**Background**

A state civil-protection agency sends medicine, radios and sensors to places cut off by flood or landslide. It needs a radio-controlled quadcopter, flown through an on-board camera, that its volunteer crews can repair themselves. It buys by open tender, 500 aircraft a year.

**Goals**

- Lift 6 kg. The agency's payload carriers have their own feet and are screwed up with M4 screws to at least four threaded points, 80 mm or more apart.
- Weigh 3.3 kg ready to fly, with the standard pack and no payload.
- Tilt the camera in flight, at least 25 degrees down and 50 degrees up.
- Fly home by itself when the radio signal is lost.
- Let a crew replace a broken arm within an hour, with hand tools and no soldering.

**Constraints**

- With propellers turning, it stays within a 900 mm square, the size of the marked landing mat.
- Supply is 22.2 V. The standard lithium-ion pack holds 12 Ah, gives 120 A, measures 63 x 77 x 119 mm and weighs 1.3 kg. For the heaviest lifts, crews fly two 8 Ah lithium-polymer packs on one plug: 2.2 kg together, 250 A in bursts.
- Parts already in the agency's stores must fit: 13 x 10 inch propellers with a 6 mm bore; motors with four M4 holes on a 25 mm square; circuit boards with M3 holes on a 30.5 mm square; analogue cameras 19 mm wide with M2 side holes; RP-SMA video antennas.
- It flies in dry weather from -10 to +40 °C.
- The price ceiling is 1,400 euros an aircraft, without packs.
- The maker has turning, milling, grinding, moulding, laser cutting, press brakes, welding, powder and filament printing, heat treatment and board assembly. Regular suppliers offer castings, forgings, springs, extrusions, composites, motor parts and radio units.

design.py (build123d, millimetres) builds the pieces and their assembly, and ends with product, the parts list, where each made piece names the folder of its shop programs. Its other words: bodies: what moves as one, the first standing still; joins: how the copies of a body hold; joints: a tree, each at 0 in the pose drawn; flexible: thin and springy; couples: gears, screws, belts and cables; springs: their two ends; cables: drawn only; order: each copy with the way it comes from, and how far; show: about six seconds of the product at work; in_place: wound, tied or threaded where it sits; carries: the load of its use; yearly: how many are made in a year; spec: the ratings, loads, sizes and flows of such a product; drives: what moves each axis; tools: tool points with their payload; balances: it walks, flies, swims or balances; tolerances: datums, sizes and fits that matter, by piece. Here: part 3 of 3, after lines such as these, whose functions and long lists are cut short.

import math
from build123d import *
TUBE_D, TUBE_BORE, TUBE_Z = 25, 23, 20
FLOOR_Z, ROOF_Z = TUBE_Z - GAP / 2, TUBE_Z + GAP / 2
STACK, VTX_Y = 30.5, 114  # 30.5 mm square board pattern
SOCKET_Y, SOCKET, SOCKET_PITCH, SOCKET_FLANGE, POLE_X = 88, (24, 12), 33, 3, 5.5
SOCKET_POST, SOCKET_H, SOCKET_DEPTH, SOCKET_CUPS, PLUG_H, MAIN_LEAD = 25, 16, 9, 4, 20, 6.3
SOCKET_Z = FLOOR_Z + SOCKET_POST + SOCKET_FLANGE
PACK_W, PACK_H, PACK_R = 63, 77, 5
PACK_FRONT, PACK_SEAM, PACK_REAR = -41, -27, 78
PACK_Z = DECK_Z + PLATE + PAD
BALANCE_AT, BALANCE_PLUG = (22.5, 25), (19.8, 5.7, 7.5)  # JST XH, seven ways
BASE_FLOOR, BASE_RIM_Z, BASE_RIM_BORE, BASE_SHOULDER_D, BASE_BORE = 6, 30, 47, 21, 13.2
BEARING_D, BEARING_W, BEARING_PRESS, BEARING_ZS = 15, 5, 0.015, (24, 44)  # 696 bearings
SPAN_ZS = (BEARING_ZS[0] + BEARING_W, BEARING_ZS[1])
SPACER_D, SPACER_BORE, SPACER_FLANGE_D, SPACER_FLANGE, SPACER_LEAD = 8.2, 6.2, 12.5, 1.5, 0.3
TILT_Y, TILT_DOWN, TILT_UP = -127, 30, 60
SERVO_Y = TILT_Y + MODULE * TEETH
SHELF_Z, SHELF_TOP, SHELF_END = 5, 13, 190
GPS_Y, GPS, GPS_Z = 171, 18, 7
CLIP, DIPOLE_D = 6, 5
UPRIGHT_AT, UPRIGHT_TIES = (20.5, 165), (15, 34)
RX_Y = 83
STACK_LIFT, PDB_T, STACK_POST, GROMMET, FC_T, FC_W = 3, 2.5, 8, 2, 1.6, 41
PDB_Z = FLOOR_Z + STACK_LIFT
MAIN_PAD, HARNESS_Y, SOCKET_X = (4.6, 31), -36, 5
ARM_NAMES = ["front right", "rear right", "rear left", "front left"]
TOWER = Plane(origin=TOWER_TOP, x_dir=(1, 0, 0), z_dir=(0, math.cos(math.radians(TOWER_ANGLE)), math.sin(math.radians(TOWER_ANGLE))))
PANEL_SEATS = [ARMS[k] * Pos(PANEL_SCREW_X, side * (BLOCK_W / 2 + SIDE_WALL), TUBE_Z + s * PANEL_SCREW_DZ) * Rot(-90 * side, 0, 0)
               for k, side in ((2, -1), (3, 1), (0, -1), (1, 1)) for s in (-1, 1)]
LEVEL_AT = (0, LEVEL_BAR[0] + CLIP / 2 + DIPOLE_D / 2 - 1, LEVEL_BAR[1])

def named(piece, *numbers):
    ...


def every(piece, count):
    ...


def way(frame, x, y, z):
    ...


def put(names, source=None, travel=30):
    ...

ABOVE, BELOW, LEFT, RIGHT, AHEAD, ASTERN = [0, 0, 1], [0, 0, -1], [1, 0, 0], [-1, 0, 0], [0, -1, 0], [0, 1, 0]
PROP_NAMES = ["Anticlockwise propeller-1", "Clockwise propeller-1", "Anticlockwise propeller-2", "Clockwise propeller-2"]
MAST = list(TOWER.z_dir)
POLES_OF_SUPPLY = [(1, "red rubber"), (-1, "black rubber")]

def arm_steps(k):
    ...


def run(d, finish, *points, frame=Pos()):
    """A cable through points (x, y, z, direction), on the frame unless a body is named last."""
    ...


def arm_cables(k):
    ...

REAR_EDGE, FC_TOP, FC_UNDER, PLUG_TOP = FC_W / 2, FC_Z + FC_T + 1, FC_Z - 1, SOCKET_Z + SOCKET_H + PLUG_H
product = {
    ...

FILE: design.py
    # Rails
    #   22.2 V: pack, plug and socket (pulling the plug is the hard stop), two 8 AWG leads, power board with its shunt, all for 120 A steady and 250 A in bursts
    #     the flight controller holds the current to the pack's rating: 120 A for the 10C pack drawn, 250 A for the two 8 Ah LiPo packs with which 6 kg are lifted
    #   22.2 V, 62 A to each speed controller: keyed plug, two 12 AWG leads through its tube; 22.2 V, 1 A through a 2 A fuse to the flight controller, and on to the transmitter and its fan
    #   5 V, 1.5 A from the flight controller's converter: camera, servo, radio receiver, satellite receiver; 3.3 V, 0.2 A from its regulator: processor and sensors
    # Drivers and inputs
    #   each motor: three 14 AWG leads from its speed controller, which commutates from back-EMF, brakes electrically, limits at 62 A by its own shunt and cuts back when hot;
    #     throttle and telemetry by a twisted pair, plugged into the power board
    #   pack current: 8.3 mV/A by the 9-core harness, for the limit, the mAh count and the compass's correction
    #   servo: timer output, 3-core lead; camera: 3-core lead, video passed on to the transmitter; radio receiver (arming switch, failsafe): serial port, 4-core lead
    #   satellite receiver and compass: serial port and I2C, 6-core lead; transmitter: 5-core lead; three coaxial leads to the antennas; no two of the flight controller's sockets are alike
    "cables": [
        # The pack's leads swing out in a loop, which lets the plug be pulled
        *[run(MAIN_LEAD, colour, (s * POLE_X, SOCKET_Y, PLUG_TOP, ABOVE), (s * POLE_X - 2, SOCKET_Y + 9, PLUG_TOP + 20, (-0.15, 0.35, 0.9)),
              (s * POLE_X - 8, PACK_REAR, PACK_Z + PACK_H - 11, (-0.15, -1, 0.15))) for s, colour in POLES_OF_SUPPLY],
        *[run(MAIN_LEAD, colour, (s * POLE_X, SOCKET_Y, SOCKET_Z - SOCKET_CUPS, BELOW), (s * 5.2, SOCKET_Y - 19, 12, AHEAD), (s * MAIN_PAD[0], MAIN_PAD[1], PDB_Z + PDB_T + 2.5, AHEAD))
          for s, colour in POLES_OF_SUPPLY],
        run(3, "red rubber", (BALANCE_AT[0], PACK_REAR, PACK_Z + PACK_H - 15, (0, 1, -0.6)), (BALANCE_AT[0], PACK_REAR + BALANCE_PLUG[1] / 2, PACK_Z + BALANCE_AT[1] + BALANCE_PLUG[2], BELOW)),
        *[cable for k in range(4) for cable in arm_cables(k)],
        run(2.5, "grey rubber", (0, HARNESS_Y, PDB_Z + PDB_T, ABOVE), (0, -26, FC_UNDER - 0.5, ASTERN), (0, 1 - REAR_EDGE, FC_UNDER - 0.4, ASTERN)),
        # The camera's lead rises from the top of its socket and loops aside over the servo; it bows again behind the nose, where tilting down draws 7 mm of slack
        run(2, "orange rubber", (-SOCKET_X, 1 - REAR_EDGE, FC_TOP, AHEAD), (-4, -48, 28, (0, -1, 0.1)), (4, -60, 28, (1, -0.6, 0)), (13, -71, 27, AHEAD), (5, -77.5, 27.5, (-1, -0.4, 0.2)),
            (-2, -88, 33, (0, -1, 0.15)), (-8.5, -100, 32.2, (-0.4, -1, -0.15)), (-1, TILT_Y + 1.5, TUBE_Z + 11, (1, -0.55, -0.8), "camera")),
        *[run(1, colour, (SOCKET_X + dx, 1 - REAR_EDGE, FC_TOP, AHEAD), (2 + 1.1 * dx, -52, 24, (-0.2, -1, 0)), (1.1 * dx - 9, -76, 24.7, AHEAD), (1.1 * dx - 9, SERVO_Y + 17, 24.7, AHEAD))
          for dx, colour in ((-1, "red rubber"), (0, "brown rubber"), (1, "orange rubber"))],
        run(2.2, "yellow rubber", (SOCKET_X, REAR_EDGE - 1, FC_TOP, ASTERN), (4.5, 52, 25, ASTERN), (12, 76, 18, (0.1, 1, -0.4)), (12.4, VTX_Y - 18, 11, (0, 1, -0.2))),
        run(2, "green rubber", (-SOCKET_X, REAR_EDGE - 1, FC_TOP, ASTERN), (-4.5, 50, 25, ASTERN), (-11, 64, 17, (-0.1, 0.7, -0.7)), (-11, RX_Y - 9, 8, (0, 1, -0.6))),
        run(2.4, "blue rubber", (0, REAR_EDGE - 1, FC_UNDER - 0.4, ASTERN), (0, 60, 21, ASTERN), (0, 98, 26, ASTERN), (-3, 134, 26, ASTERN), (-3, 157, 20, (0, 1, -0.5)), (-3, GPS_Y - 6, SHELF_TOP, (0, 0.6, -1))),
        run(2, "black rubber", (2, VTX_Y + 18, 11, ASTERN), (1, 152, 18, (0, 0.75, 0.66)), (*(TOWER.origin - TOWER.z_dir * 55), MAST), (*(TOWER.origin - TOWER.z_dir * 9.5), MAST)),
        run(1.2, "grey rubber", (10, RX_Y + 6, FLOOR_Z + 4, ABOVE), (14, 100, 19, ASTERN), (14, 132, 19, ASTERN), (6, 156, 20, ASTERN), (12, 171, 24, LEFT),
            (UPRIGHT_AT[0], UPRIGHT_AT[1] + DIPOLE_D / 2, 25, (0.4, -1, 0))),
        run(1.2, "grey rubber", (-10, RX_Y + 6, FLOOR_Z + 4, ABOVE), (-14, 100, 19, ASTERN), (-14, 132, 19, ASTERN), (-6.5, 156, 16, ASTERN), (-4, 182, 16, ASTERN),
            (0, LEVEL_AT[1], LEVEL_AT[2] + DIPOLE_D / 2, (0, 0.3, -1))),
    ],
    "order": [
        *[step for k in range(4) for step in arm_steps(k)],
        {"group": "camera", "steps": [put(["Camera cradle-1"]), put(["Camera-1"], AHEAD), put(["Camera screw-1"], RIGHT), put(["Tilt spring-1"], RIGHT), put(["Camera screw-2"], LEFT)]},
        {"group": "left cheek", "steps": [put(["Left cheek-1"]), put(["Nose insert-2"], ABOVE), put(["Nose insert-4"], BELOW), put(["Pivot pin-2"], RIGHT)]},
        {"group": "nose", "steps": [put(["Right cheek-1"]), put(["Nose insert-1"], ABOVE), put(["Nose insert-3"], BELOW), put(["Pivot pin-1"], LEFT),
                                    put(["Servo case-1", "Servo output-1"], LEFT, 40), put(every("Servo screw", 2), LEFT), put(["@camera"], LEFT, 40),
                                    put(["Servo horn-1"], LEFT), put(["Servo gear-1"], LEFT), put(["Horn screw-1", "Gear screw-1"], LEFT), put(["@left cheek"], LEFT), put(every("Cheek screw", 2), LEFT)]},
        {"group": "tail", "steps": [put(["Tail mount-1"]), {"put": ["Satellite receiver-1"], "path": [[0, 0, 7], [0, 40, 0]]},
                                    {"put": ["Antenna socket-1"], "path": [list(TOWER.z_dir * -11.5), list(TOWER.y_dir * 25)]}, put(["Antenna nut-1"], MAST)]},
        {"group": "deck", "steps": [put(["Deck-1"]), put(["Battery pad-1"], ABOVE)]},
        {"group": "lid", "steps": [put(["Top plate-1"]), put(every("Deck post", 8), ABOVE), put(every("Deck nut", 8), BELOW)]},
        {"group": "controller", "steps": [put(["Flight controller-1"]), put(every("Grommet", 4), ABOVE)]},
        # The four sockets, and the leads from the battery socket, are soldered on the bench with the board preheated; nothing is soldered in the body
        {"group": "supply", "steps": [put(["Power board-1"]), put(every("Arm socket", 4), ABOVE)]},
        put(["Bottom plate-1"]), put(every("Payload nut", 4), ABOVE),
        put(every("Standoff", 4) + every("Socket post", 2), ABOVE), put(named("Belly screw", *range(9, 15)), BELOW), put(["Radio receiver-1"], ABOVE, 40),
        put(every("Stack screw", 4), BELOW, 40), put(every("Stack spacer", 4), ABOVE), put(["@supply"], ABOVE), put(every("Stack post", 4), ABOVE),
        put(["Battery socket-1"], ABOVE), put(every("Socket screw", 2), ABOVE),
        *[put([f"@{name} arm"], ABOVE, 40) for name in ARM_NAMES],
        put(every("Belly screw", 8) + every("Clamp screw", 8), BELOW), put(every("Arm plug", 4), ABOVE),
        put(["@controller"], ABOVE), put(every("Stack nut", 4), ABOVE),
        put(["Video transmitter-1"], ABOVE, 40), put(every("Transmitter screw", 4), BELOW),
        put(["@nose"], ABOVE, 40), put(named("Nose screw", 3, 4), BELOW), put(["@tail"], ABOVE, 40),
        put(["@lid"], ABOVE, 60), put(every("Lid screw", 16), ABOVE), put(every("Standoff screw", 4) + named("Nose screw", 1, 2), ABOVE),
        put(["@deck"], ABOVE, 60), put(every("Deck screw", 8), ABOVE),
        put(["Upright antenna-1"], LEFT), put(["Level antenna-1"], ASTERN), {"put": every("Cable tie", 4), "in_place": "tied"},
        put(["Side panel-1"], LEFT), put(["Side panel-2"], RIGHT),

        *[put(named("Panel screw", n + 1, n + 2), way(PANEL_SEATS[n], 0, 0, 1), 12) for n in range(0, 8, 2)],
        put(["Port plug-1"], LEFT), put(["Port plug-2"], RIGHT), put(["Antenna plug-1", "Video antenna-1"], MAST),
        put(PROP_NAMES, ABOVE), put(every("Propeller washer", 4), ABOVE), put(every("Propeller nut", 4), ABOVE),
        put(["Battery-1", "Battery cap-1", "Balance plug-1"], ABOVE), put(every("Buckle", 2), ABOVE), {"put": every("Strap", 2), "in_place": "threaded"}, put(["Battery plug-1"], ABOVE),
    ],
    "show": [
        {"move": {"camera tilt": 55}, "seconds": 0.7},
        *[{"move": {"camera tilt": tilt, **{f"{name} rotor": turns * 360 * (-1) ** k for k, name in enumerate(ARM_NAMES)}}, "seconds": 1.8, "steady": True} for tilt, turns in ((25, 2), (-25, 6), (0, 10))],
    ],
    # The spacer and the base's waist match within the two bearings' end play
    "tolerances": {piece: {"features": [{"at": [r, 0, z], "place": 0.02} for z in SPAN_ZS]}
                   for piece, r in (("Bearing spacer", (SPACER_BORE + SPACER_D) / 4), ("Motor base", (BASE_BORE + BEARING_D) / 4))},
    "carries": [{"on": ["Bottom plate-1"], "newtons": 60}],
    "spec": {"grams": 3300, "volts": 22.2, "mates": [["Bottom plate-1", "holes 30.5"], ["Pod-1", "holes 25"], ["Payload nut-1", "M4"]]},
}
